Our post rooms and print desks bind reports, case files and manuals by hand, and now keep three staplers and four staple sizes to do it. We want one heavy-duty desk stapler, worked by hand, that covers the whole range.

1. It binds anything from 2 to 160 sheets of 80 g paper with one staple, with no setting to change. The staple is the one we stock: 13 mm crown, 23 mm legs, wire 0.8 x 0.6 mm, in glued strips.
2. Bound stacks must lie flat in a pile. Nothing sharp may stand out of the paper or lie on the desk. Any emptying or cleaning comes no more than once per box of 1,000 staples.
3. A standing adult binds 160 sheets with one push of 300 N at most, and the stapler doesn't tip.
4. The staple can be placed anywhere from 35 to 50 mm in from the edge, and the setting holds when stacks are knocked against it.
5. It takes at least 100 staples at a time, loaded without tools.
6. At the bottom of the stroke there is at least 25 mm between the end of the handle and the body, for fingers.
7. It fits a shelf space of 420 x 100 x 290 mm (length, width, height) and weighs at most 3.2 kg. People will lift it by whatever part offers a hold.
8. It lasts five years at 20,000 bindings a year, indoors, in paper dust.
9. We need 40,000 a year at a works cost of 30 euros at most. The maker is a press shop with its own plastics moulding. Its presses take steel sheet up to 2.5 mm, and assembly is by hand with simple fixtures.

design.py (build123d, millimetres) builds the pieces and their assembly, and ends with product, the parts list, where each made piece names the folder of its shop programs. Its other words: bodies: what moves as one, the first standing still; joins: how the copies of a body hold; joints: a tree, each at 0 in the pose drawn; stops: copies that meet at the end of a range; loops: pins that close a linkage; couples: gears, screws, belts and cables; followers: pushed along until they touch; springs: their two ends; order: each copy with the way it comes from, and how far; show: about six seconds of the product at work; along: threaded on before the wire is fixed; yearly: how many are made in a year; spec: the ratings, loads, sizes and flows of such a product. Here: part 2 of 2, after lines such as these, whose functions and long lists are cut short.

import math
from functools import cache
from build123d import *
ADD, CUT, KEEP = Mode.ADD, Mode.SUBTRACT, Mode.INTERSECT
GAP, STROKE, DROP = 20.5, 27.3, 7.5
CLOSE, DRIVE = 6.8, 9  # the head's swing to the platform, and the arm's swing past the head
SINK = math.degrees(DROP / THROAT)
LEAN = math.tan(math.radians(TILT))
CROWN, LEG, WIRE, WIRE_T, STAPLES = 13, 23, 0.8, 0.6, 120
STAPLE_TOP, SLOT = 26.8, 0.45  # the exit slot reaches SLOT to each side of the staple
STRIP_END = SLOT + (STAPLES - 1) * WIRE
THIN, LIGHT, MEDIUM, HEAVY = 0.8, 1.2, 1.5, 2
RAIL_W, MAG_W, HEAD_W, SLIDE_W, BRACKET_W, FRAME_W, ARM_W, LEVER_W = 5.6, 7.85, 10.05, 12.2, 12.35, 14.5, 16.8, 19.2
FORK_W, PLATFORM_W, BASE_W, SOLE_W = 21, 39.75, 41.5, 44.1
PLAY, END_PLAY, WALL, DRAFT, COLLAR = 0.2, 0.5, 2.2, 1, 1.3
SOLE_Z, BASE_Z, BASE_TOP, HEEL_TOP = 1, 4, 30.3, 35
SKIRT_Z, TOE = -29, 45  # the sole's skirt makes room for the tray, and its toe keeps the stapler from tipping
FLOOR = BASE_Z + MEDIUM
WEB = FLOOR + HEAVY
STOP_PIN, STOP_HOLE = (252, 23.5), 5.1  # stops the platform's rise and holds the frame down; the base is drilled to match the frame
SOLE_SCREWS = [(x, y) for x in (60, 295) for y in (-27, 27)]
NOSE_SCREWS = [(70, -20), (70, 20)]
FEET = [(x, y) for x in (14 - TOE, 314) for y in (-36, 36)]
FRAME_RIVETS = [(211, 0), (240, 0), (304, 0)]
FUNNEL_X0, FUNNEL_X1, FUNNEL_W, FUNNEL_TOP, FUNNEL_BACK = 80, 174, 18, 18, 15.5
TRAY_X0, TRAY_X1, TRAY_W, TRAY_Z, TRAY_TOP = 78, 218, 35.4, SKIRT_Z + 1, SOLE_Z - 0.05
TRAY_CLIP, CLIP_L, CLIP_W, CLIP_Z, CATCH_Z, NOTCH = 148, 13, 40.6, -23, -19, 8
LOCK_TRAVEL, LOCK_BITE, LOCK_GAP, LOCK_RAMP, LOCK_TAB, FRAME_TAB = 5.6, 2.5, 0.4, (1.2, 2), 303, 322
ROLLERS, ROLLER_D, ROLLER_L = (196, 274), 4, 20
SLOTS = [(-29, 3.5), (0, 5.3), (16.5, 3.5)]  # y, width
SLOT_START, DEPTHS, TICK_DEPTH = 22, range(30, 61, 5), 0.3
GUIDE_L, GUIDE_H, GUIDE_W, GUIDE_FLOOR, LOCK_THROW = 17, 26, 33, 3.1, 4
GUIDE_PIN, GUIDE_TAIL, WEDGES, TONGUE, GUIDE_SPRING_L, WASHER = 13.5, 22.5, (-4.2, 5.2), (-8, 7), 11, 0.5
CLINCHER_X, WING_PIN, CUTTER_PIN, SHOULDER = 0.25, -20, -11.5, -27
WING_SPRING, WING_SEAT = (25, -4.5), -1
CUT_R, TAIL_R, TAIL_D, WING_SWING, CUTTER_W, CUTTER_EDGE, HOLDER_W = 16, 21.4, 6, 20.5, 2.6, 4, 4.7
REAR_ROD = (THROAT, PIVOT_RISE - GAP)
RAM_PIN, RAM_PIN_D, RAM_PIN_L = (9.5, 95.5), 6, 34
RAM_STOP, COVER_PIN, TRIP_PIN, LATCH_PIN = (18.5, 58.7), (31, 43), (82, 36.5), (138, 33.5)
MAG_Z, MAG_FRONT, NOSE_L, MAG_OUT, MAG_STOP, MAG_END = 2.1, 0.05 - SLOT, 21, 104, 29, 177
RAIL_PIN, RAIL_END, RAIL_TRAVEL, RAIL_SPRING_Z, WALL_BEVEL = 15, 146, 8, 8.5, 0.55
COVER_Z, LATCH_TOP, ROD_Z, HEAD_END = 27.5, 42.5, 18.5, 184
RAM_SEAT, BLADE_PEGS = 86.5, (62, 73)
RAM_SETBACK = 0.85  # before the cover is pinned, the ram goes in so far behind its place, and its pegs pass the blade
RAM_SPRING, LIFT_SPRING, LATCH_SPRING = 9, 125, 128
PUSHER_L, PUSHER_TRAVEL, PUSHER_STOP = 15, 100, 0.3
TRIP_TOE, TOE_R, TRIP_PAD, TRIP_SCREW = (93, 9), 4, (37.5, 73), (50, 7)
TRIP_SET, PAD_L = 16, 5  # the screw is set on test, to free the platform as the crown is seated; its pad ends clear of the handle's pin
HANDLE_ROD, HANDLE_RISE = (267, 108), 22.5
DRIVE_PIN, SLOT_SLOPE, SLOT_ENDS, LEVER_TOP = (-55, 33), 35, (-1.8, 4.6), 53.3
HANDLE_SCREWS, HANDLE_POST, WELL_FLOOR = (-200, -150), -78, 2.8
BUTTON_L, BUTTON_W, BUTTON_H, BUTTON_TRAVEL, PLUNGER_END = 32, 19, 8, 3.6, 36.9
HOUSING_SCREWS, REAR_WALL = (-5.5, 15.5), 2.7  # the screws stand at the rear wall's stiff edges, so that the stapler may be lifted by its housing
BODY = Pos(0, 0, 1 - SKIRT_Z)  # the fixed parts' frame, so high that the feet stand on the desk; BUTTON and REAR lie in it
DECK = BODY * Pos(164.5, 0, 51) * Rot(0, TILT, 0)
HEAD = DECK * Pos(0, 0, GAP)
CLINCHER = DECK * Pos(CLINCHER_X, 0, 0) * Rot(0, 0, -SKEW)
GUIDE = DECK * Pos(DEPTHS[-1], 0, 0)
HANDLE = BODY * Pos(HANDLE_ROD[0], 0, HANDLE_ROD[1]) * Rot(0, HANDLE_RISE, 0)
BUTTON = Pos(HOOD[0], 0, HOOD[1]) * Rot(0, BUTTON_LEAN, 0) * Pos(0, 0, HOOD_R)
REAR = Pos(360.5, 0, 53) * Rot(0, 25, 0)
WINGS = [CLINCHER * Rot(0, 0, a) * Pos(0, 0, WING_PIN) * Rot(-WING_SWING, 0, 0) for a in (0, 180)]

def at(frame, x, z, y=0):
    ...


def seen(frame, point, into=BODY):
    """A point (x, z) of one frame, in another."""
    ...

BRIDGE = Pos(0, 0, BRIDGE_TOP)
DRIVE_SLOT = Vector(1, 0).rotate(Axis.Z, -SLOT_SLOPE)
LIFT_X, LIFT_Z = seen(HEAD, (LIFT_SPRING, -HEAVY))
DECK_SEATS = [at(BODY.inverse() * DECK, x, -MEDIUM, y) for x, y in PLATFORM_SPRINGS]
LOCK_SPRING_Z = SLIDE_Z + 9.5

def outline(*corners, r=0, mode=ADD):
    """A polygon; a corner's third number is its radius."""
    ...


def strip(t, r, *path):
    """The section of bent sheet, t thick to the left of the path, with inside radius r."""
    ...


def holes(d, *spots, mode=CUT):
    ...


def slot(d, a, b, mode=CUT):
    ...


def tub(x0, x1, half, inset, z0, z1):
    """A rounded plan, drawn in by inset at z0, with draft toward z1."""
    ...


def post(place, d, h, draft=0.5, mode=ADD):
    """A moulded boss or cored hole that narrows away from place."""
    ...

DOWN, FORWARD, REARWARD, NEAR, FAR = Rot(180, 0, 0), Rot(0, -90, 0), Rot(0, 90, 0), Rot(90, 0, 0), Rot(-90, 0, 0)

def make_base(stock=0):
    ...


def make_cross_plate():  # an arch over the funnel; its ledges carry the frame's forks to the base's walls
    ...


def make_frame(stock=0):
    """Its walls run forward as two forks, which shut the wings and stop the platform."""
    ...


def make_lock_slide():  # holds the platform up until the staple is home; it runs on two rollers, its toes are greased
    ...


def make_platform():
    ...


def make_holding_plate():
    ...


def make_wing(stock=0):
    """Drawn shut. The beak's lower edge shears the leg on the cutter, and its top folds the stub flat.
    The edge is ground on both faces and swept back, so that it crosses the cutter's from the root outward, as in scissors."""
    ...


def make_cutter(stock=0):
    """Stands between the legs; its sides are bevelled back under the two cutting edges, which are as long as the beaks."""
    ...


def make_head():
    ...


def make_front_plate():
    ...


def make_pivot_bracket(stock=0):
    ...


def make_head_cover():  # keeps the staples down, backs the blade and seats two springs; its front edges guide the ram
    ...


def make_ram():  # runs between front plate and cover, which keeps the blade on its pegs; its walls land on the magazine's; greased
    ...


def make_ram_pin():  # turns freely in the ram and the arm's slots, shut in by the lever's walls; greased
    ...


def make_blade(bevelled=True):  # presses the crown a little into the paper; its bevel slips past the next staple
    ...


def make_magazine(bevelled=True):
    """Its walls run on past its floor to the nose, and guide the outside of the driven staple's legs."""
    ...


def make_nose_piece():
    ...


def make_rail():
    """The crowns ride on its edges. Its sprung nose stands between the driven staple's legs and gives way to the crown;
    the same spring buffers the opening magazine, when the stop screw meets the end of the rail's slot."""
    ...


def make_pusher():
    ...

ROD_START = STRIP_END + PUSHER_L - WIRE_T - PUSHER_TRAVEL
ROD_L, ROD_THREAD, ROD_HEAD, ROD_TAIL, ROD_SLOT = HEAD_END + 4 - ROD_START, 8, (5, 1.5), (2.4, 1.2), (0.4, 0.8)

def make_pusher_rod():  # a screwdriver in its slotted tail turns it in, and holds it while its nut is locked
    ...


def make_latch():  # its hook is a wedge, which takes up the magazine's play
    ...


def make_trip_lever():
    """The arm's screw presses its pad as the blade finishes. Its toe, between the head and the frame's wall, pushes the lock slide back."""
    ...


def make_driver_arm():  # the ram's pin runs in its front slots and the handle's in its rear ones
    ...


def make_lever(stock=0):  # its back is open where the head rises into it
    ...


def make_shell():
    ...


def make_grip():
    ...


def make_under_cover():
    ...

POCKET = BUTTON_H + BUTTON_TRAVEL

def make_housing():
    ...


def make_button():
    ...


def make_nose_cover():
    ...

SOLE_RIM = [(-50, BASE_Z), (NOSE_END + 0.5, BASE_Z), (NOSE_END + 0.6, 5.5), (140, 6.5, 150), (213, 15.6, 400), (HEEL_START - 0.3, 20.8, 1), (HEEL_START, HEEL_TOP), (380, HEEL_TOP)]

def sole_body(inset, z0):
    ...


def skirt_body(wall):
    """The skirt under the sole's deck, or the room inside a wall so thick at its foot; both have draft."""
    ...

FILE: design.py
def make_sole():
    """Its deck carries the base, and a funnel in it leads the offcuts down into the tray."""
    funnel = FUNNEL_X0 + 0.3, FUNNEL_X1 - 0.3, FUNNEL_W
    with BuildPart() as sole:
        add(sole_body(0, SOLE_Z))
        add(sole_body(2.4, BASE_Z), mode=CUT)
        with BuildSketch(Plane.XZ):
            outline(*SOLE_RIM, (380, 0), (-50, 0))
        extrude(amount=50, both=True, mode=KEEP)
        add(skirt_body(0))
        add(skirt_body(2.4), mode=CUT)
        for x, y in FEET:  # hollow posts
            post(Pos(x, y, SOLE_Z + 1) * DOWN, 14, SOLE_Z + 1 - SKIRT_Z)
            post(Pos(x, y, SKIRT_Z), 7, SOLE_Z - SKIRT_Z, mode=CUT)
        with BuildSketch(Plane.XZ):  # the barbs of the tray's clips rest on the shoulders of these openings
            half = [(NOTCH, SKIRT_Z - 2), (NOTCH, CATCH_Z), (CLIP_L + 1, CATCH_Z), (CLIP_L + 1, CATCH_Z + 9)]
            outline(*[(TRAY_CLIP + x, z) for x, z in half], *[(TRAY_CLIP - x, z) for x, z in half[::-1]], r=0.8)
        extrude(amount=50, both=True, mode=CUT)
        add(tub(*funnel, 0, SOLE_Z, FUNNEL_TOP))
        add(tub(*funnel, 1.4, FUNNEL_TOP, SOLE_Z - 1), mode=CUT)
        with BuildSketch(Plane.XZ):  # the funnel passes under the lock's toes
            outline((FUNNEL_X1 - 14, FUNNEL_TOP + 1), (FUNNEL_X1 - 4, FUNNEL_BACK), (190, FUNNEL_BACK), (190, FUNNEL_TOP + 1))
        extrude(amount=30, both=True, mode=CUT)
        with BuildSketch():  # room for the heads of screws and rivets
            holes(8, *NOSE_SCREWS, *FRAME_RIVETS, mode=ADD)
        extrude(amount=BASE_Z, mode=CUT)
        with Locations(*[Pos(x, y, SOLE_Z) * DOWN for x, y in SOLE_SCREWS]):
            CounterSinkHole(1.7, 3.45, 4, 90)
    return sole.part


def tray_clip(side, x0, x1, *section):
    """A length of a clip, from x0 to x1 beside its middle, with draft on its ends."""
    x0, x1 = TRAY_CLIP + x0, TRAY_CLIP + x1
    with BuildPart() as clip:
        with BuildSketch(Plane.YZ.offset(x0)):
            outline(*[(side * c[0], *c[1:]) for c in section])
        extrude(amount=x1 - x0)
        with BuildSketch(Plane.XZ):
            outline((x0, TRAY_Z), (x1, TRAY_Z), (x1 - 0.4, TRAY_TOP + 1), (x0 + 0.4, TRAY_TOP + 1))
        extrude(amount=50, both=True, mode=KEEP)
    return clip.part


BARBS = [(-CLIP_L, -NOTCH - 1), (NOTCH + 1, CLIP_L)]


def make_tray():
    """Hangs under the funnel. Finger and thumb press the two clips in by their pads, and the stapler lifts off and leaves it upright."""
    top, y, catch, plan = TRAY_TOP, CLIP_W, CATCH_Z + 0.25, (TRAY_X0, TRAY_X1, TRAY_W)
    with BuildPart() as tray:
        add(tub(*plan, 0, top, TRAY_Z))
        add(tub(*plan, 1.8, top, TRAY_Z + 1.8), mode=CUT)
        for side in (-1, 1):
            add(tray_clip(side, -CLIP_L, CLIP_L, (TRAY_W - 1, top), (TRAY_W - 1, top - 1.6), (y - 1.7, top - 1.6), (y - 1.3, CLIP_Z), (y, CLIP_Z), (y - 0.3, top, 1)))
            add(tray_clip(side, 2 - NOTCH, NOTCH - 2, (y - 1, CLIP_Z), (y + 2.6, CLIP_Z), (y + 2.6, CATCH_Z + 5.5, 0.5), (y - 1, CATCH_Z + 7)))
            for ends in BARBS:
                add(tray_clip(side, *ends, (y - 1, catch), (y + 1.1, catch), (y + 1.1, catch + 0.5), (y - 0.2, catch + 3.5), (y - 1, catch + 3.5)))
    return tray.part


# ---------- Paper guide ----------
GUIDE_Z, BAR_X0, BAR_X1, BAR_T, GROOVE_TOP = 0.35, 2.3, 9.3, 1, 1.8  # locked, the guide stands GUIDE_Z above the deck
WEDGE_TOP, TONGUE_ROOM = BAR_T + GUIDE_Z, (TONGUE[0] - 0.3, TONGUE[1] + LOCK_THROW + 0.3)


@cache
def ear_body(inset):
    with BuildPart() as ear:
        with BuildSketch(Plane.XZ):
            outline((-0.1, -5), (GUIDE_L + 0.1, -5), (GUIDE_L - 0.3, 13, 20), (8.5, GUIDE_H, 3), (0.4, GUIDE_H))
            offset(amount=-inset, kind=Kind.INTERSECTION)
        extrude(amount=40, both=True)
        with BuildSketch(Plane.YZ):
            outline((19 + inset, -5), (GUIDE_W - inset, -5), (GUIDE_W - 0.6 - inset, 30), (19.6 + inset, 30))
        extrude(amount=20, both=True, mode=KEEP)
    return ear.part


def arch(grow, top):
    outline((BAR_X0 - grow, -1), (BAR_X1 + grow, -1), (BAR_X1 + grow - 0.3, top, 2.5 + grow), (BAR_X0 - grow + 0.3, top, 2.5 + grow))


def arch_room():
    with BuildPart() as room:
        with BuildSketch(Plane.XZ.offset(-GUIDE_W + 3)):
            arch(PLAY, 15.2)
        extrude(amount=-4)
    return room.part


def make_guide():
    with BuildPart() as guide:
        add(ear_body(0))
        with BuildSketch(Plane.XZ):
            outline((0, -1), (GUIDE_L - 0.1, -1), (GUIDE_L - 0.2, GUIDE_FLOOR), (0.1, GUIDE_FLOOR))
        extrude(amount=-20)
        with BuildSketch():  # the floor runs on behind the pin
            outline((GUIDE_L - 1, 0), (GUIDE_TAIL, 0), (GUIDE_TAIL, 13, 4), (GUIDE_L - 1, 19))
        extrude(amount=GUIDE_FLOOR)
        for x in (1, 10.5, 15.5):  # gussets
            with BuildPart(mode=Mode.PRIVATE) as gusset:
                with BuildSketch(Plane.YZ):
                    outline((11.5, 2), (20, 2), (20, 14 - x / 4))
                extrude(amount=GUIDE_L)
                with BuildSketch(Plane.XZ):
                    outline((x - 0.75, 2), (x + 0.75, 2), (x + 0.55, 15), (x - 0.55, 15))
                extrude(amount=-25, mode=KEEP)
            add(gusset.part)
        add(ear_body(2), mode=CUT)
        add(arch_room(), mode=CUT)
        mirror(about=Plane.XZ)
        with Locations(((BAR_X0 + BAR_X1) / 2, 0, 0)):  # the lock's groove
            Box(BAR_X1 - BAR_X0 + 2 * PLAY, 44, 2 * GROOVE_TOP, mode=CUT)
        with BuildSketch(Plane.YZ.offset(BAR_X1 + PLAY)):  # room for its tongue, with a pad over each wedge
            y0, y1 = TONGUE_ROOM
            pads = [p for y in WEDGES for p in ((y - 1.4, GROOVE_TOP), (y - 0.8, WEDGE_TOP), (y + 0.8, WEDGE_TOP), (y + 1.4, GROOVE_TOP))]
            outline((y0, 0), (y0, GROOVE_TOP), *pads, (y1, GROOVE_TOP), (y1, 0))
        extrude(amount=GUIDE_L - BAR_X1, mode=CUT)
        split(bisect_by=Plane.XY.offset(GUIDE_Z))
        for start, top in ((SLOT_START - DEPTHS[0], 0), (0, GUIDE_Z)):  # a finger in each outer slot lets no sheet slip under
            with BuildSketch(Plane.XY.offset(-MEDIUM)):
                for y, w in SLOTS[::2]:
                    half, r = (w - PLAY) / 2, 0 if top else 1.5
                    outline((start, y - half, r), (1.9, y - half), (1.9, y + half), (start, y + half, r))
            extrude(amount=MEDIUM + top)
        with BuildSketch(Plane.XY.offset(GUIDE_Z)):  # a keel keeps it square
            y, w = SLOTS[2]
            slot(w - PLAY, (BAR_X1 + 0.3 + w / 2, y), (GUIDE_L - 0.1 - w / 2 + PLAY / 2, y), mode=ADD)
        extrude(amount=-MEDIUM - GUIDE_Z)
        with Locations((GUIDE_PIN, 0, 0)):
            Cylinder((4 + PLAY) / 2, 8, mode=CUT)
    return guide.part


def knobs(inset):
    with BuildPart() as pair:
        with BuildSketch(Plane.XZ):
            arch(-inset, 15 - inset)
        extrude(amount=40, both=True)
        with BuildSketch(Plane.YZ):
            for y in (-21.1 - LOCK_THROW - 13, 21.4):
                outline((y + inset, -inset), (y + 13 - inset, -inset), (y + 12.7 - inset, 16), (y + 0.3 + inset, 16))
        extrude(amount=20, mode=KEEP)
    return pair.part


def make_guide_lock():
    """Drawn locked: its wedges lift the guide and its pin, until the sprung washer leaves the pin's shoulder and clamps the deck."""
    end = GUIDE_L - PLAY
    with BuildPart() as lock:
        with BuildSketch():  # the bar and its tongue
            outline((BAR_X0, -26), (BAR_X1, -26), (BAR_X1, TONGUE[0]), (end, TONGUE[0]), (end, TONGUE[1]), (BAR_X1, TONGUE[1]), (BAR_X1, 22), (BAR_X0, 22))
        extrude(amount=BAR_T)
        with BuildSketch(Plane.YZ.offset(end)):
            for y in WEDGES:
                outline((y - 2.8, BAR_T), (y - 0.8, WEDGE_TOP), (y + 0.8, WEDGE_TOP), (y + 1.2, BAR_T))
        extrude(amount=2 * (GUIDE_PIN - end))
        with BuildSketch():
            slot(4.3, (GUIDE_PIN, 0), (GUIDE_PIN, -LOCK_THROW), mode=ADD)
        extrude(amount=WEDGE_TOP, mode=CUT)
        add(knobs(0))
        add(knobs(1.5), mode=CUT)
    return lock.part


# ---------- Headed pins: shank, grip, head diameter and height, E-clip ----------
CLIPS = {2.3: (6, 0.6), 3.2: (7, 0.6), 4: (9, 0.7), 7: (14, 0.9)}  # DIN 6799: groove, outside, thickness
PINS = {"Pivot rod": (7.96, 2 * LEVER_W + END_PLAY, 12, 2.4, 7), "Stop pin": (5, 2 * BASE_W + END_PLAY, 8.5, 1.6, 4),
        "Head pin": (4, 2 * HEAD_W + END_PLAY, 7, 1.3, 3.2), "Trip pin": (4, 2 * HEAD_W + HEAVY + PLAY + END_PLAY, 7, 1.3, 3.2),
        "Wing pin": (3.96, 2 * (HOLDER_W + HEAVY) + END_PLAY, 7, 1.3, 3.2), "Rail pin": (4, LIGHT + THIN + PLAY, 7, 1.3, 3.2),
        "Guide pin": (2.85, GUIDE_FLOOR + MEDIUM + 2 * WASHER + GUIDE_SPRING_L, 6.5, 1.3, 2.3)}
SHOULDERS = {"Guide pin": (4, GUIDE_FLOOR + MEDIUM - PLAY)}  # diameter and length


def pin_profile(d, length, head, high, shoulder=None):
    neck = [(d / 2, -shoulder[1]), (shoulder[0] / 2, -shoulder[1]), (shoulder[0] / 2, 0)] if shoulder else [(d / 2, 0)]
    return [(0, -length), (d / 2 - 0.3, -length), (d / 2, 0.3 - length), *neck, (head / 2, 0), (head / 2, high - 0.4), (head / 2 - 0.4, high), (0, high)]


def pin_length(name):
    d, grip, _, _, groove = PINS[name]
    return grip + CLIPS[groove][1] + 0.3 * d


def make_pin(name):
    d, grip, head, high, groove = PINS[name]
    end = -grip - CLIPS[groove][1] - 0.05
    with BuildPart() as pin:
        with BuildSketch(Plane.XZ):
            outline(*pin_profile(d, pin_length(name), head, high, SHOULDERS.get(name)))
            outline((groove / 2, -grip), (d, -grip), (d, end), (groove / 2, end), mode=CUT)
        revolve()
    return pin.part


PLUNGER = (4, PLUNGER_END - 2 - 2.2, 7, 2)


def make_plunger():  # its knurled end is pressed into the button
    with BuildPart() as plunger:
        with BuildSketch(Plane.XZ):
            outline(*pin_profile(*PLUNGER))
        revolve()
    return plunger.part


# ---------- Springs: wire, outside, active coils, free and fitted length ----------
SPRINGS = {"Lift spring": (1.7, 14, 11, 67, LIFT_Z - WEB - 7 * LEAN), "Ram spring": (1.2, 11, 18, 77, RAM_SEAT - COVER_Z - MEDIUM),
           "Pusher spring": (0.5, 5.5, 108, 200, HEAD_END - HEAVY - STRIP_END - PUSHER_L), "Latch spring": (0.6, 5.2, 8, 17, LATCH_TOP - LIGHT - COVER_Z - MEDIUM),
           "Lock spring": (0.7, 6.5, 11, 25, FRAME_TAB - LOCK_TAB), "Platform spring": (1, 11, 9, 51, DECK_SEATS[0].Z - FLOOR - 5.5 * LEAN), "Button spring": (0.6, 9.5, 4, 16, POCKET - 2),
           "Wing spring": (0.4, 4.3, 9, 19.5, WING_SPRING[1] - WING_PIN - WING_SEAT), "Rail spring": (1, 7, 11, 31.3, MAG_END - LIGHT - RAIL_END), "Guide spring": (1, 6, 6, 14.5, GUIDE_SPRING_L)}

SEATS = {"Lift spring-1": ("frame", "head", BODY * Pos(LIFT_X, 0, WEB)), "Ram spring-1": ("head", "ram", HEAD * Pos(RAM_SPRING, 0, COVER_Z + MEDIUM)),
         "Pusher spring-1": ("head", "pusher", HEAD * Pos(HEAD_END - HEAVY, 0, ROD_Z) * FORWARD), "Latch spring-1": ("head", "latch", HEAD * Pos(LATCH_SPRING, 0, COVER_Z + MEDIUM)),
         "Lock spring-1": ("frame", "lock", BODY * Pos(FRAME_TAB, 0, LOCK_SPRING_Z) * FORWARD), "Button spring-1": ("frame", "button", BODY * BUTTON * Pos(0, 0, -POCKET)),
         "Rail spring-1": ("magazine", "rail", HEAD * Pos(MAG_END - LIGHT, 0, RAIL_SPRING_Z) * FORWARD), "Guide spring-1": ("guide", "guide", GUIDE * Pos(GUIDE_PIN, 0, -MEDIUM - WASHER) * DOWN),
         **{f"Platform spring-{k}": ("frame", "platform", BODY * Pos(s.X, s.Y, FLOOR)) for k, s in enumerate(DECK_SEATS, 1)},
         **{f"Wing spring-{k}": ("platform", wing, CLINCHER * Rot(0, 0, a) * Pos(HOLDER_W + HEAVY / 2, *WING_SPRING) * DOWN) for k, wing, a in ((1, "far wing", 0), (2, "near wing", 180))}}


def make_ring(outer, bore, length):
    with BuildPart() as ring:
        with BuildSketch():
            Circle(outer / 2)
            holes(bore, (0, 0))
        extrude(amount=length)
    return ring.part


def make_spring(name):
    wire, outer, _, _, fitted = SPRINGS[name]
    return make_ring(outer, outer - 2 * wire, fitted)


# ---------- Bought parts ----------
def make_round(*profile):
    with BuildPart() as part:
        with BuildSketch(Plane.XZ):
            outline((0, profile[0][1]), *profile, *([(0, profile[-1][1])]))
        revolve()
    return part.part


def make_screw(d, length, kind="pan"):
    head = {"pan": [(d / 2, 0), (0.94 * d, 0), (0.94 * d, 1.2), (0.55 * d, 2.4)], "countersunk": [(d / 2, -0.62 * d), (1.12 * d, 0)], "set": [(d / 2, -0.4), (0.4 * d, 0)]}[kind]
    with BuildPart() as screw:
        add(make_round((0.38 * d, -length), (d / 2, 0.4 - length), *head))
        with BuildSketch(Plane.XY.offset(head[-1][1])):
            if kind == "pan":
                Rectangle(2.8, 0.7)
                Rectangle(0.7, 2.8)
            else:
                RegularPolygon(d / 4 if kind == "set" else 1, 6, major_radius=False)
        extrude(amount=-1.3, mode=CUT)
    return screw.part

def make_rivet(d, grip):
    head = [(d / 2, 0), (0.875 * d, 0), (0.7 * d, 0.32 * d), (0.4 * d, 0.53 * d), (0.1 * d, 0.6 * d)]
    return make_round(*[(r, -grip - z) for r, z in head[::-1]], *head)


def make_dowel(d, length):
    return make_round((0.4 * d, 0), (d / 2, 0.1 * d), (d / 2, length - 0.1 * d), (0.4 * d, length))


def make_clip(groove):
    outer, t = CLIPS[groove]
    with BuildPart() as clip:
        add(make_ring(outer, groove, t))
        with Locations((outer / 2, 0, 0)):
            Box(outer, 0.8 * groove, 2 * t, mode=CUT)
    return clip.part


def make_nut(nylon=False):
    with BuildPart() as nut:
        with BuildSketch():
            RegularPolygon(2.75, 6, major_radius=False)
        extrude(amount=2.4)
        if nylon:
            add(make_round((2.6, 2.4), (2.6, 3.4), (2.2, 4)))
        Cylinder(1.5, 8, mode=CUT)
    return nut.part


def make_staples():
    with BuildPart() as staples:
        with BuildSketch(Plane.YZ.offset(SLOT)):
            foot = STAPLE_TOP - LEG
            strip(WIRE_T, 0.2, (CROWN / 2, foot), (CROWN / 2, STAPLE_TOP), (-CROWN / 2, STAPLE_TOP), (-CROWN / 2, foot))
        extrude(amount=STRIP_END - SLOT)
    return staples.part


def cross(frame, point, y, way=NEAR):
    return frame * Pos(point[0], y, point[1]) * way


PIN_PLACES = {"Pivot rod": [cross(HEAD, REAR_ROD, -LEVER_W - END_PLAY / 2), cross(HANDLE, (0, 0), -LEVER_W - END_PLAY / 2)], "Stop pin": [cross(BODY, STOP_PIN, BASE_W + END_PLAY / 2, FAR)],
              "Head pin": [cross(HEAD, p, -HEAD_W - END_PLAY / 2) for p in (RAM_STOP, COVER_PIN, LATCH_PIN)], "Trip pin": [cross(HEAD, TRIP_PIN, -HEAD_W - END_PLAY / 2)],
              "Wing pin": [CLINCHER * Pos(HOLDER_W + HEAVY + END_PLAY / 2, 0, WING_PIN) * REARWARD], "Rail pin": [HEAD * Pos(RAIL_PIN, 0, MAG_Z) * DOWN],
              "Guide pin": [GUIDE * Pos(GUIDE_PIN, 0, GUIDE_FLOOR)]}


def clips(*names):
    return [place * Pos(0, 0, -PINS[n][1] - 0.02) * DOWN * make_clip(PINS[n][4]) for n in names for place in PIN_PLACES[n]]


if __name__ == "__main__":
    holding_plate, wing, washer = make_holding_plate(), make_wing(), make_ring(7, 3.2, WASHER)
    under_guide = GUIDE * Pos(GUIDE_PIN, 0, -MEDIUM) * DOWN
    assembly = Compound(children=[
        BODY * make_base(),  # Base-1
        BODY * make_frame(),  # Frame-1
        BODY * make_cross_plate(),  # Cross plate-1
        BODY * make_lock_slide(),  # Lock slide-1
        BODY * make_sole(),  # Sole-1
        BODY * make_nose_cover(),  # Nose cover-1
        BODY * make_tray(),  # Offcut tray-1
        BODY * make_housing(),  # Housing-1
        BODY * BUTTON * make_button(),  # Button-1
        BODY * BUTTON * Pos(0, 0, 2 - PLUNGER_END) * DOWN * make_plunger(),  # Plunger-1
        DECK * make_platform(),  # Platform-1
        *[CLINCHER * Rot(0, 0, a) * holding_plate for a in (0, 180)],  # Holding plate
        *[place * wing for place in WINGS],  # Wing
        CLINCHER * Pos(0, 0, WING_PIN) * make_cutter(),  # Cutter-1
        GUIDE * make_guide(),  # Paper guide-1
        GUIDE * make_guide_lock(),  # Guide lock-1
        HEAD * make_head(),  # Head-1
        HEAD * make_front_plate(),  # Front plate-1
        HEAD * make_pivot_bracket(),  # Pivot bracket-1
        HEAD * make_head_cover(),  # Head cover-1
        HEAD * make_ram(),  # Ram-1
        cross(HEAD, RAM_PIN, RAM_PIN_L / 2) * make_ram_pin(),  # Ram pin-1
        HEAD * make_blade(),  # Blade-1
        HEAD * make_magazine(),  # Magazine-1
        HEAD * make_nose_piece(),  # Nose piece-1
        HEAD * make_rail(),  # Rail-1
        HEAD * make_staples(),  # Staples-1
        HEAD * Pos(STRIP_END, 0, 0) * make_pusher(),  # Pusher-1
        HEAD * Pos(ROD_START, 0, ROD_Z) * REARWARD * make_pusher_rod(),  # Pusher rod-1
        HEAD * make_latch(),  # Latch-1
        HEAD * make_trip_lever(),  # Trip lever-1
        HEAD * make_driver_arm(),  # Driver arm-1
        HANDLE * make_lever(),  # Lever-1
        HANDLE * make_shell(),  # Handle shell-1
        HANDLE * make_grip(),  # Grip-1
        HANDLE * make_under_cover(),  # Under cover-1
        *[place * make_pin("Pivot rod") for place in PIN_PLACES["Pivot rod"]],  # Pivot rod
        *[place * make_pin("Stop pin") for place in PIN_PLACES["Stop pin"]],  # Stop pin
        *[place * make_pin("Head pin") for place in PIN_PLACES["Head pin"]],  # Head pin
        *[place * make_pin("Trip pin") for place in PIN_PLACES["Trip pin"]],  # Trip pin
        *[place * make_pin("Wing pin") for place in PIN_PLACES["Wing pin"]],  # Wing pin
        *[place * make_pin("Rail pin") for place in PIN_PLACES["Rail pin"]],  # Rail pin
        *[place * make_pin("Guide pin") for place in PIN_PLACES["Guide pin"]],  # Guide pin
        SEATS["Rail spring-1"][2] * make_spring("Rail spring"),  # Rail spring-1
        SEATS["Guide spring-1"][2] * make_spring("Guide spring"),  # Guide spring-1
        SEATS["Lift spring-1"][2] * make_spring("Lift spring"),  # Lift spring-1
        SEATS["Ram spring-1"][2] * make_spring("Ram spring"),  # Ram spring-1
        SEATS["Pusher spring-1"][2] * make_spring("Pusher spring"),  # Pusher spring-1
        SEATS["Latch spring-1"][2] * make_spring("Latch spring"),  # Latch spring-1
        SEATS["Lock spring-1"][2] * make_spring("Lock spring"),  # Lock spring-1
        SEATS["Button spring-1"][2] * make_spring("Button spring"),  # Button spring-1
        *[SEATS[f"Platform spring-{k}"][2] * make_spring("Platform spring") for k in (1, 2)],  # Platform spring
        *[SEATS[f"Wing spring-{k}"][2] * make_spring("Wing spring") for k in (1, 2)],  # Wing spring
        cross(HANDLE, DRIVE_PIN, 20) * make_dowel(8, 40),  # Drive pin-1
        *[BODY * Pos(x, ROLLER_L / 2, WEB + ROLLER_D / 2) * NEAR * make_dowel(ROLLER_D, ROLLER_L) for x in ROLLERS],  # Lock roller
        *clips("Pivot rod"),  # Rod clip
        *clips("Stop pin"),  # Stop clip
        *clips("Head pin", "Trip pin", "Wing pin", "Rail pin"),  # Pin clip
        *clips("Guide pin"),  # Guide clip
        *[BODY * Pos(x, y, WEB) * make_rivet(4, WEB - BASE_Z) for x, y in FRAME_RIVETS],  # Frame rivet
        CLINCHER * Pos(HOLDER_W + HEAVY, 0, CUTTER_PIN) * REARWARD * make_screw(3, 20),  # Cutter screw-1
        CLINCHER * Pos(-HOLDER_W - HEAVY, 0, CUTTER_PIN) * FORWARD * make_nut(nylon=True),  # Lock nut-1
        *[under_guide * Pos(0, 0, z) * washer for z in (0, WASHER + GUIDE_SPRING_L)],  # Guide washer
        HEAD * Pos(MAG_STOP, 0, 0) * DOWN * make_screw(4, 6, "set"),  # Stop screw-1
        HEAD * BRIDGE * Pos(*TRIP_SCREW, 20 - TRIP_SET) * make_screw(3, 20, "set"),  # Trip screw-1
        HEAD * Pos(HEAD_END, 0, ROD_Z) * REARWARD * make_nut(),  # Nut-1
        HEAD * BRIDGE * Pos(*TRIP_SCREW, 0) * make_nut(),  # Nut-2
        *[BODY * Pos(x, y, SOLE_Z) * DOWN * make_screw(3, 6, "countersunk") for x, y in SOLE_SCREWS],  # Sole screw
        *[BODY * REAR * Pos(0, 0, z) * REARWARD * washer for z in HOUSING_SCREWS],  # Housing washer
        *[BODY * REAR * Pos(0.5, 0, z) * REARWARD * make_screw(3, 6) for z in HOUSING_SCREWS],  # Housing screw
        *[HANDLE * Pos(x, 0, LEVER_TOP - HEAVY - WELL_FLOOR) * DOWN * make_screw(2.9, 13) for x in HANDLE_SCREWS],  # Grip screw
        *[BODY * Pos(x, y, BASE_Z) * DOWN * make_screw(2.9, 9.5) for x, y in NOSE_SCREWS],  # Cover screw
        *[BODY * Pos(x, y, SKIRT_Z) * make_round((5, -1), (6, 0)) for x, y in FEET],  # Foot
    ])


def lean(frame, way):
    return tuple(Vector(way).transform(Matrix(frame.wrapped.Transformation()), is_direction=True))


def handle_swing(arm):
    """The handle's angle at which its pin has taken the arm down so far."""
    rod, pivot = Vector(seen(BODY, HANDLE_ROD, HEAD)), Vector(REAR_ROD)
    crank, normal = Vector(seen(HANDLE, DRIVE_PIN, HEAD)) - rod, DRIVE_SLOT.rotate(Axis.Z, 90)
    reach = (rod + crank - pivot).dot(normal) - (rod - pivot).dot(normal.rotate(Axis.Z, arm))
    return arm + math.degrees(math.acos(reach / crank.length)) - crank.get_angle(normal)


FULL = handle_swing(CLOSE + DRIVE + SINK)
BACKWARD, UP, AXLE, PRESS = lean(DECK, (1, 0, 0)), lean(DECK, (0, 0, 1)), (0, 1, 0), (0, -1, 0)
AHEAD, UNDER = lean(DECK, (-1, 0, 0)), lean(DECK, (0, 0, -1))
STEEL, STRONG, BLACK, SILVER = "steel DC01", "structural steel S355", "#1d1c1b paint", "#c9cbcb paint"
MADE = [(STRONG, BLACK, ["Base", "Frame", "Cross plate", "Driver arm", "Lever"]), (STRONG, SILVER, ["Platform", "Holding plate"]),
        (STEEL, "nickel", ["Head", "Front plate", "Pivot bracket", "Magazine", "Nose piece", "Rail", "Pusher", "Latch", "Trip lever"]), (STRONG, "nickel", ["Head cover"]),
        (STEEL, "blackened steel", ["Ram"]), (STRONG, "blackened steel", ["Lock slide"]),
        ("spring steel", "steel", ["Blade", *SPRINGS]), ("case-hardening steel 16MnCr5", "steel", ["Wing", "Cutter", "Ram pin"]), ("bolt steel 23MnB4", "blackened steel", [*PINS]),
        ("cold-heading steel C10C", "zinc steel", ["Plunger", "Pusher rod"]), ("ABS", "#1d1c1b plastic", ["Sole", "Housing", "Button", "Grip", "Under cover"]),
        ("ABS", SILVER, ["Nose cover", "Handle shell"]), ("acetal (POM)", "#1d1c1b plastic", ["Paper guide", "Guide lock", "Offcut tray"])]
THREADS = {"Pusher rod": {"threads": [{"male": True, "d": 3, "pitch": 0.5, "from": (0, 0, ROD_L), "to": (0, 0, ROD_L - ROD_THREAD)}]},
           "Head": {"threads": [{"male": False, "d": 3, "pitch": 0.5, "from": (HEAD_END, 0, ROD_Z), "to": (HEAD_END - HEAVY, 0, ROD_Z)},
                                {"male": False, "d": 4, "pitch": 0.7, "from": (MAG_STOP, 0, 0), "to": (MAG_STOP, 0, HEAVY)}]}}
BOUGHT = {"Rod clip": "DIN6799 7", "Stop clip": "DIN6799 4", "Pin clip": "DIN6799 3.2", "Frame rivet": "RIVET 4x3.5", "Cutter screw": "ISO7045 M3x20", "Trip screw": "ISO4026 M3x20",
          "Guide washer": "ISO7089 M3", "Guide clip": "DIN6799 2.3", "Lock nut": "ISO10511 M3", "Nut": "ISO4032 M3", "Housing washer": "ISO7089 M3",
          "Sole screw": "ISO10642 M3x6", "Housing screw": "ISO7045 M3x6", "Stop screw": "ISO4026 M4x6",  # these three with a locking patch
          "Grip screw": "TAPPING 2.9x13", "Cover screw": "TAPPING 2.9x9.5", "Foot": "FOOT 12x1"}


def copies(name, *numbers):
    return [f"{name}-{k}" for k in numbers]


def ones(*names):
    return [f"{name}-1" for name in names]


def joint(name, kind, on, place, axis, *span, **more):
    return {"name": name, "type": kind, "on": on, "moves": name, "at": tuple(place), "axis": axis, "range": span, **more}


def put(names, way=None, travel=60, **more):
    return {"put": names if isinstance(names, list) else [names], **({"from": way, "travel": travel} if way else {}), **more}


def path(frame, *moves):
    return [tuple((frame * Pos(move)).position - frame.position) for move in moves]


def pinned(pin, clip, travel):
    return [put(pin, PRESS, travel), put(clip, AHEAD, 8)]


product = {
    "name": "Heavy-duty stapler with leg trimming and flat clinch",
    "yearly": 40000,
    "pieces": {**{n: {"folder": n.lower().replace(" ", "_"), "material": material, "finish": finish, **THREADS.get(n, {})} for material, finish, names in MADE for n in names},
               **{n: {"bought": size} for n, size in BOUGHT.items()},
               "Drive pin": {"bought": "hardened dowel pin ISO 8734 8 x 40", "material": "bearing steel 100Cr6", "finish": "steel"},
               "Lock roller": {"bought": "hardened dowel pin ISO 8734 4 x 20", "material": "bearing steel 100Cr6", "finish": "steel"},
               "Staples": {"bought": "strip of heavy-duty staples 23/23", "material": "mild steel S235", "finish": "zinc steel"}},
    "bodies": {"frame": ones("Base"),
               "handle": ones("Lever", "Handle shell", "Grip", "Under cover", "Drive pin") + copies("Grip screw", 1, 2),
               "arm": ones("Driver arm", "Trip screw") + ["Nut-2"],
               "head": ones("Head", "Front plate", "Pivot bracket", "Head cover", "Pusher rod", "Nut", "Stop screw", "Trip pin", "Ram spring", "Pusher spring", "Latch spring") + copies("Head pin", 1, 2, 3) + copies("Pin clip", 1, 2, 3, 4),
               "ram": ones("Ram", "Ram pin", "Blade"),
               "magazine": ones("Magazine", "Nose piece", "Rail pin", "Rail spring") + ["Pin clip-6"],
               "rail": ones("Rail", "Staples"),
               "pusher": ones("Pusher"), "latch": ones("Latch"), "button": ones("Button", "Plunger"), "trip": ones("Trip lever"), "lock": ones("Lock slide"),
               "platform": ones("Platform", "Cutter", "Wing pin", "Cutter screw") + ["Lock nut-1", "Pin clip-5"] + copies("Holding plate", 1, 2) + copies("Wing spring", 1, 2),
               "far wing": ["Wing-1"], "near wing": ["Wing-2"],
               "guide": ones("Paper guide", "Guide pin", "Guide spring", "Guide clip") + copies("Guide washer", 1, 2), "guide lock": ones("Guide lock")},
    "joins": [["Front plate-1", "Head-1", "weld"], ["Pivot bracket-1", "Head-1", "weld"], ["Nose piece-1", "Magazine-1", "weld"],  # spot welds
              *[[plate, "Platform-1", "weld"] for plate in copies("Holding plate", 1, 2)],  # a spot weld in the tab, and TIG from below at both ends of the window
              ["Cross plate-1", "Frame-1", "weld"], ["Cross plate-1", "Base-1", "weld"],  # MIG, with the forks lying on the plate's ledges
              ["Staples-1", "Rail-1", "rests"], ["Plunger-1", "Button-1", "press"], ["Drive pin-1", "Lever-1", "press"], ["Offcut tray-1", "Sole-1", "snap"], *[[foot, "Sole-1", "glue"] for foot in copies("Foot", 1, 2, 3, 4)]],

    "joints": [joint("handle", "hinge", "frame", HANDLE.position, PRESS, 0, FULL),
               joint("arm", "hinge", "frame", at(HEAD, *REAR_ROD), PRESS, 0, CLOSE + DRIVE + SINK),
               joint("head", "hinge", "arm", at(HEAD, *REAR_ROD), AXLE, 0, DRIVE),
               joint("ram", "slide", "head", at(HEAD, *RAM_STOP), UNDER, 0, STROKE),
               joint("platform", "hinge", "frame", at(HEAD, *REAR_ROD), PRESS, 0, SINK),
               joint("trip", "hinge", "head", at(HEAD, *TRIP_PIN), PRESS, 0, 8),
               joint("lock", "slide", "frame", at(BODY, *STOP_PIN), (1, 0, 0), 0, LOCK_TRAVEL),
               *[joint(name, "hinge", "platform", place.position, lean(place, (1, 0, 0)), 0, WING_SWING + 1) for name, place in zip(("far wing", "near wing"), WINGS)],
               joint("button", "slide", "frame", (BODY * BUTTON).position, lean(BUTTON, (0, 0, -1)), 0, BUTTON_TRAVEL),
               joint("latch", "hinge", "head", at(HEAD, *LATCH_PIN), PRESS, 0, 12),
               joint("magazine", "slide", "head", at(HEAD, MAG_STOP, ROD_Z), AHEAD, 0, MAG_OUT + RAIL_TRAVEL, after={"button": BUTTON_TRAVEL}, holds_by=["Latch-1", "Magazine-1"]),
               joint("rail", "slide", "magazine", at(HEAD, RAIL_PIN, RAIL_SPRING_Z), BACKWARD, 0, RAIL_TRAVEL),
               joint("pusher", "slide", "head", at(HEAD, STRIP_END, ROD_Z), AHEAD, -RAIL_TRAVEL, PUSHER_TRAVEL),
               joint("guide", "slide", "platform", GUIDE.position, AHEAD, 0, DEPTHS[-1] - DEPTHS[0], after={"guide lock": LOCK_THROW}, holds_by=["Guide washer-1", "Platform-1"]),
               joint("guide lock", "slide", "guide", GUIDE.position, AXLE, 0, LOCK_THROW)],
    "loops": [{"type": "slot", "between": ["arm", "handle"], "at": tuple(at(HANDLE, *DRIVE_PIN)), "axis": AXLE, "along": lean(HEAD, (DRIVE_SLOT.X, 0, DRIVE_SLOT.Y))}],
    "couples": [{"follows": "ram", "drive": "head", "ratio": STROKE / DRIVE, "between": ["Ram pin-1", "Driver arm-1"]}],  # the pin in the arm's curved slots

    "followers": [{"joint": "head", "between": ["Nose piece-1", "Holding plate-1"], "toward": -1},  # pressed by the ram spring through ram and arm, against the weaker lift spring
                  {"joint": "platform", "between": ["Holding plate-1", "Nose piece-1"], "toward": -1},
                  {"joint": "trip", "between": ["Trip lever-1", "Trip screw-1"], "toward": -1},  # returned by the lock spring through the slide
                  {"joint": "lock", "between": ["Lock slide-1", "Trip lever-1", "Holding plate-1"], "toward": -1},
                  {"joint": "far wing", "between": ["Wing-1", "Frame-1"], "toward": -1},
                  {"joint": "near wing", "between": ["Wing-2", "Frame-1"], "toward": -1},
                  {"joint": "latch", "between": ["Latch-1", "Plunger-1"], "toward": -1},
                  {"joint": "rail", "between": ["Rail-1", "Blade-1", "Stop screw-1"], "toward": -1},
                  {"joint": "pusher", "between": ["Pusher-1", "Staples-1"], "toward": 1}],
    "stops": [{"joint": "handle", "at": 0, "between": ["Driver arm-1", "Pivot rod-2"]}, {"joint": "handle", "at": FULL, "between": ["Nose piece-1", "Holding plate-1"]},  # without paper; a stack ends the stroke sooner
              {"joint": "ram", "at": STROKE, "between": ["Ram-1", "Magazine-1"]}, {"joint": "platform", "at": SINK, "between": ["Holding plate-2", "Frame-1"]},
              {"joint": "button", "at": 0, "between": ["Plunger-1", "Housing-1"]}, {"joint": "button", "at": BUTTON_TRAVEL, "between": ["Button-1", "Housing-1"]},
              {"joint": "magazine", "at": 0, "between": ["Nose piece-1", "Head-1"]}, {"joint": "magazine", "at": MAG_OUT + RAIL_TRAVEL, "between": ["Magazine-1", "Stop screw-1"]},
              {"joint": "rail", "at": 0, "between": ["Rail-1", "Nose piece-1"]},
              *[{"joint": "lock", "at": end, "between": ["Lock slide-1", "Stop pin-1"]} for end in (0, LOCK_TRAVEL)],
              *[{"joint": "guide", "at": end, "between": ["Paper guide-1", "Platform-1"]} for end in (0, DEPTHS[-1] - DEPTHS[0])],
              *[{"joint": "guide lock", "at": end, "between": ["Guide lock-1", "Paper guide-1"]} for end in (0, LOCK_THROW)]],
    "springs": [{"copy": copy, "from": [seat, tuple(place.position)], "to": [end, tuple(at(place, 0, SPRINGS[copy[:-2]][4]))]} for copy, (seat, end, place) in SEATS.items() if seat != end],  # the guide's spring travels with both its washers
    "order": [put("Base-1"), put("Frame-1", (0, 0, 1)), put(copies("Frame rivet", 1, 2, 3), (0, 0, 1), 130), put("Cross plate-1", (-1, 0, 0), 130), put(copies("Lock roller", 1, 2), (0, 0, 1), 130), put("Lock slide-1", (0, 0, 1), 130),
              put(ones("Lock spring", "Lift spring") + copies("Platform spring", 1, 2), (0, 0, 1), 130),
              {"group": "table", "steps": [put("Platform-1"), put(copies("Holding plate", 1, 2), UNDER), put(copies("Wing spring", 1, 2), UNDER),
                                           put("Cutter-1", UNDER), put("Cutter screw-1", lean(CLINCHER, (1, 0, 0)), 20), put("Lock nut-1", lean(CLINCHER, (-1, 0, 0)), 10),
                                           put(copies("Wing", 1, 2), UNDER), put("Wing pin-1", lean(CLINCHER, (1, 0, 0)), 20), put("Pin clip-5", UNDER, 8),
                                           put("Guide lock-1", UP), put("Paper guide-1", UP), put("Guide pin-1", UP), put("Guide washer-1", UNDER), put("Guide spring-1", UNDER), put("Guide washer-2", UNDER), put("Guide clip-1", AHEAD, 8)]},
              put("@table", path=path(DECK, (-8, 0, 0)) + [(0, 0, 130)]), put("Stop pin-1", AXLE, 100), put("Stop clip-1", AHEAD, 8),
              {"group": "head", "steps": [put("Head-1"), put("Front plate-1", AHEAD), put("Pivot bracket-1", UNDER),
                                          {"group": "magazine", "steps": [put("Magazine-1"), put("Nose piece-1", AHEAD), put("Rail-1", UP), put("Rail pin-1", UNDER),
                                                                          put("Pin clip-6", path=path(HEAD, (12, 0, 0), (0, 0, 40))), put("Rail spring-1", UP)]},
                                          put("@magazine", AHEAD, 190), put("Stop screw-1", UNDER),
                                          {"group": "feed", "steps": [put("Pusher rod-1"), put("Pusher-1", BACKWARD, 100), put("Pusher spring-1", BACKWARD, 100)]},
                                          put("@feed", path=path(HEAD, (-8, 0, 0), (0, 0, 90))), put("Nut-1", BACKWARD),
                                          put("Staples-1", UP, 90),  # the user lays them in the open magazine
                                          put("Head cover-1", UP, 90), put("Ram spring-1", UP, 90), put("Blade-1", UP, 90),  # nose down, the blade lies on the front plate
                                          put("Ram-1", path=path(HEAD, (RAM_SETBACK, 0, 0), (0, 0, 90)), aside=dict.fromkeys(ones("Head cover", "Ram spring"), lean(HEAD, (RAM_SETBACK, 0, 0)))),
                                          *pinned("Head pin-1", "Pin clip-1", 40), *pinned("Head pin-2", "Pin clip-2", 40), put("Trip lever-1", AXLE), *pinned("Trip pin-1", "Pin clip-4", 40),
                                          put("Latch spring-1", UP, 90), put("Latch-1", UP), *pinned("Head pin-3", "Pin clip-3", 40)]},
              put("@head", (0, 0, 1), 130), {"group": "arm", "steps": [put("Driver arm-1"), put("Trip screw-1", lean(HEAD * BRIDGE, (0, 0, 1))), put("Nut-2", lean(HEAD * BRIDGE, (0, 0, 1)))]},
              put("@arm", (0, 0, 1), 160), *pinned("Pivot rod-1", "Rod clip-1", 60), put("Ram pin-1", PRESS),
              put("Lever-1", lean(HANDLE, (0, 0, 1)), 120), put("Drive pin-1", PRESS), *pinned("Pivot rod-2", "Rod clip-2", 60),
              {"group": "hood", "steps": [put("Housing-1"), put("Button spring-1", lean(BUTTON, (0, 0, 1))), put("Button-1", lean(BUTTON, (0, 0, 1))), put("Plunger-1", lean(BUTTON, (0, 0, -1)))]},
              put("@hood", lean(BUTTON, (0, 0, 1)), 150), *[put(copies(name, 1, 2), lean(REAR, (1, 0, 0))) for name in ("Housing washer", "Housing screw")],
              put("Handle shell-1", lean(HANDLE, (0, 0, 1)), 120), put("Grip-1", lean(HANDLE, (0, 0, 1))),
              put("Under cover-1", lean(HANDLE, (-1, 0, -2))), put(copies("Grip screw", 1, 2), lean(HANDLE, (0, 0, -1))),
              put("Nose cover-1", (0, 0, 1)), put(copies("Cover screw", 1, 2), (0, 0, -1)), put("Sole-1", (0, 0, -1)), put(copies("Sole screw", 1, 2, 3, 4), (0, 0, -1)),
              put(["Offcut tray-1", *copies("Foot", 1, 2, 3, 4)], (0, 0, -1))],
    "spec": {"size": [416, None, None],
             "work": [{"drive": "handle", "by": "arm", "out": "ram", "travel": STROKE, "newtons": 600}],
             "loads": [{"joint": "handle", "newtons": 300}]},
    "show": [{"move": {"handle": FULL}, "seconds": 1.6}, {"move": {"handle": 0}, "seconds": 1},
             {"move": {"guide lock": LOCK_THROW, "button": BUTTON_TRAVEL}, "seconds": 0.4}, {"move": {"guide": 25, "magazine": MAG_OUT}, "seconds": 1.2},
             {"move": {"guide": 0, "magazine": 0}, "seconds": 1.2}, {"move": {"guide lock": 0, "button": 0}, "seconds": 0.4}],
}
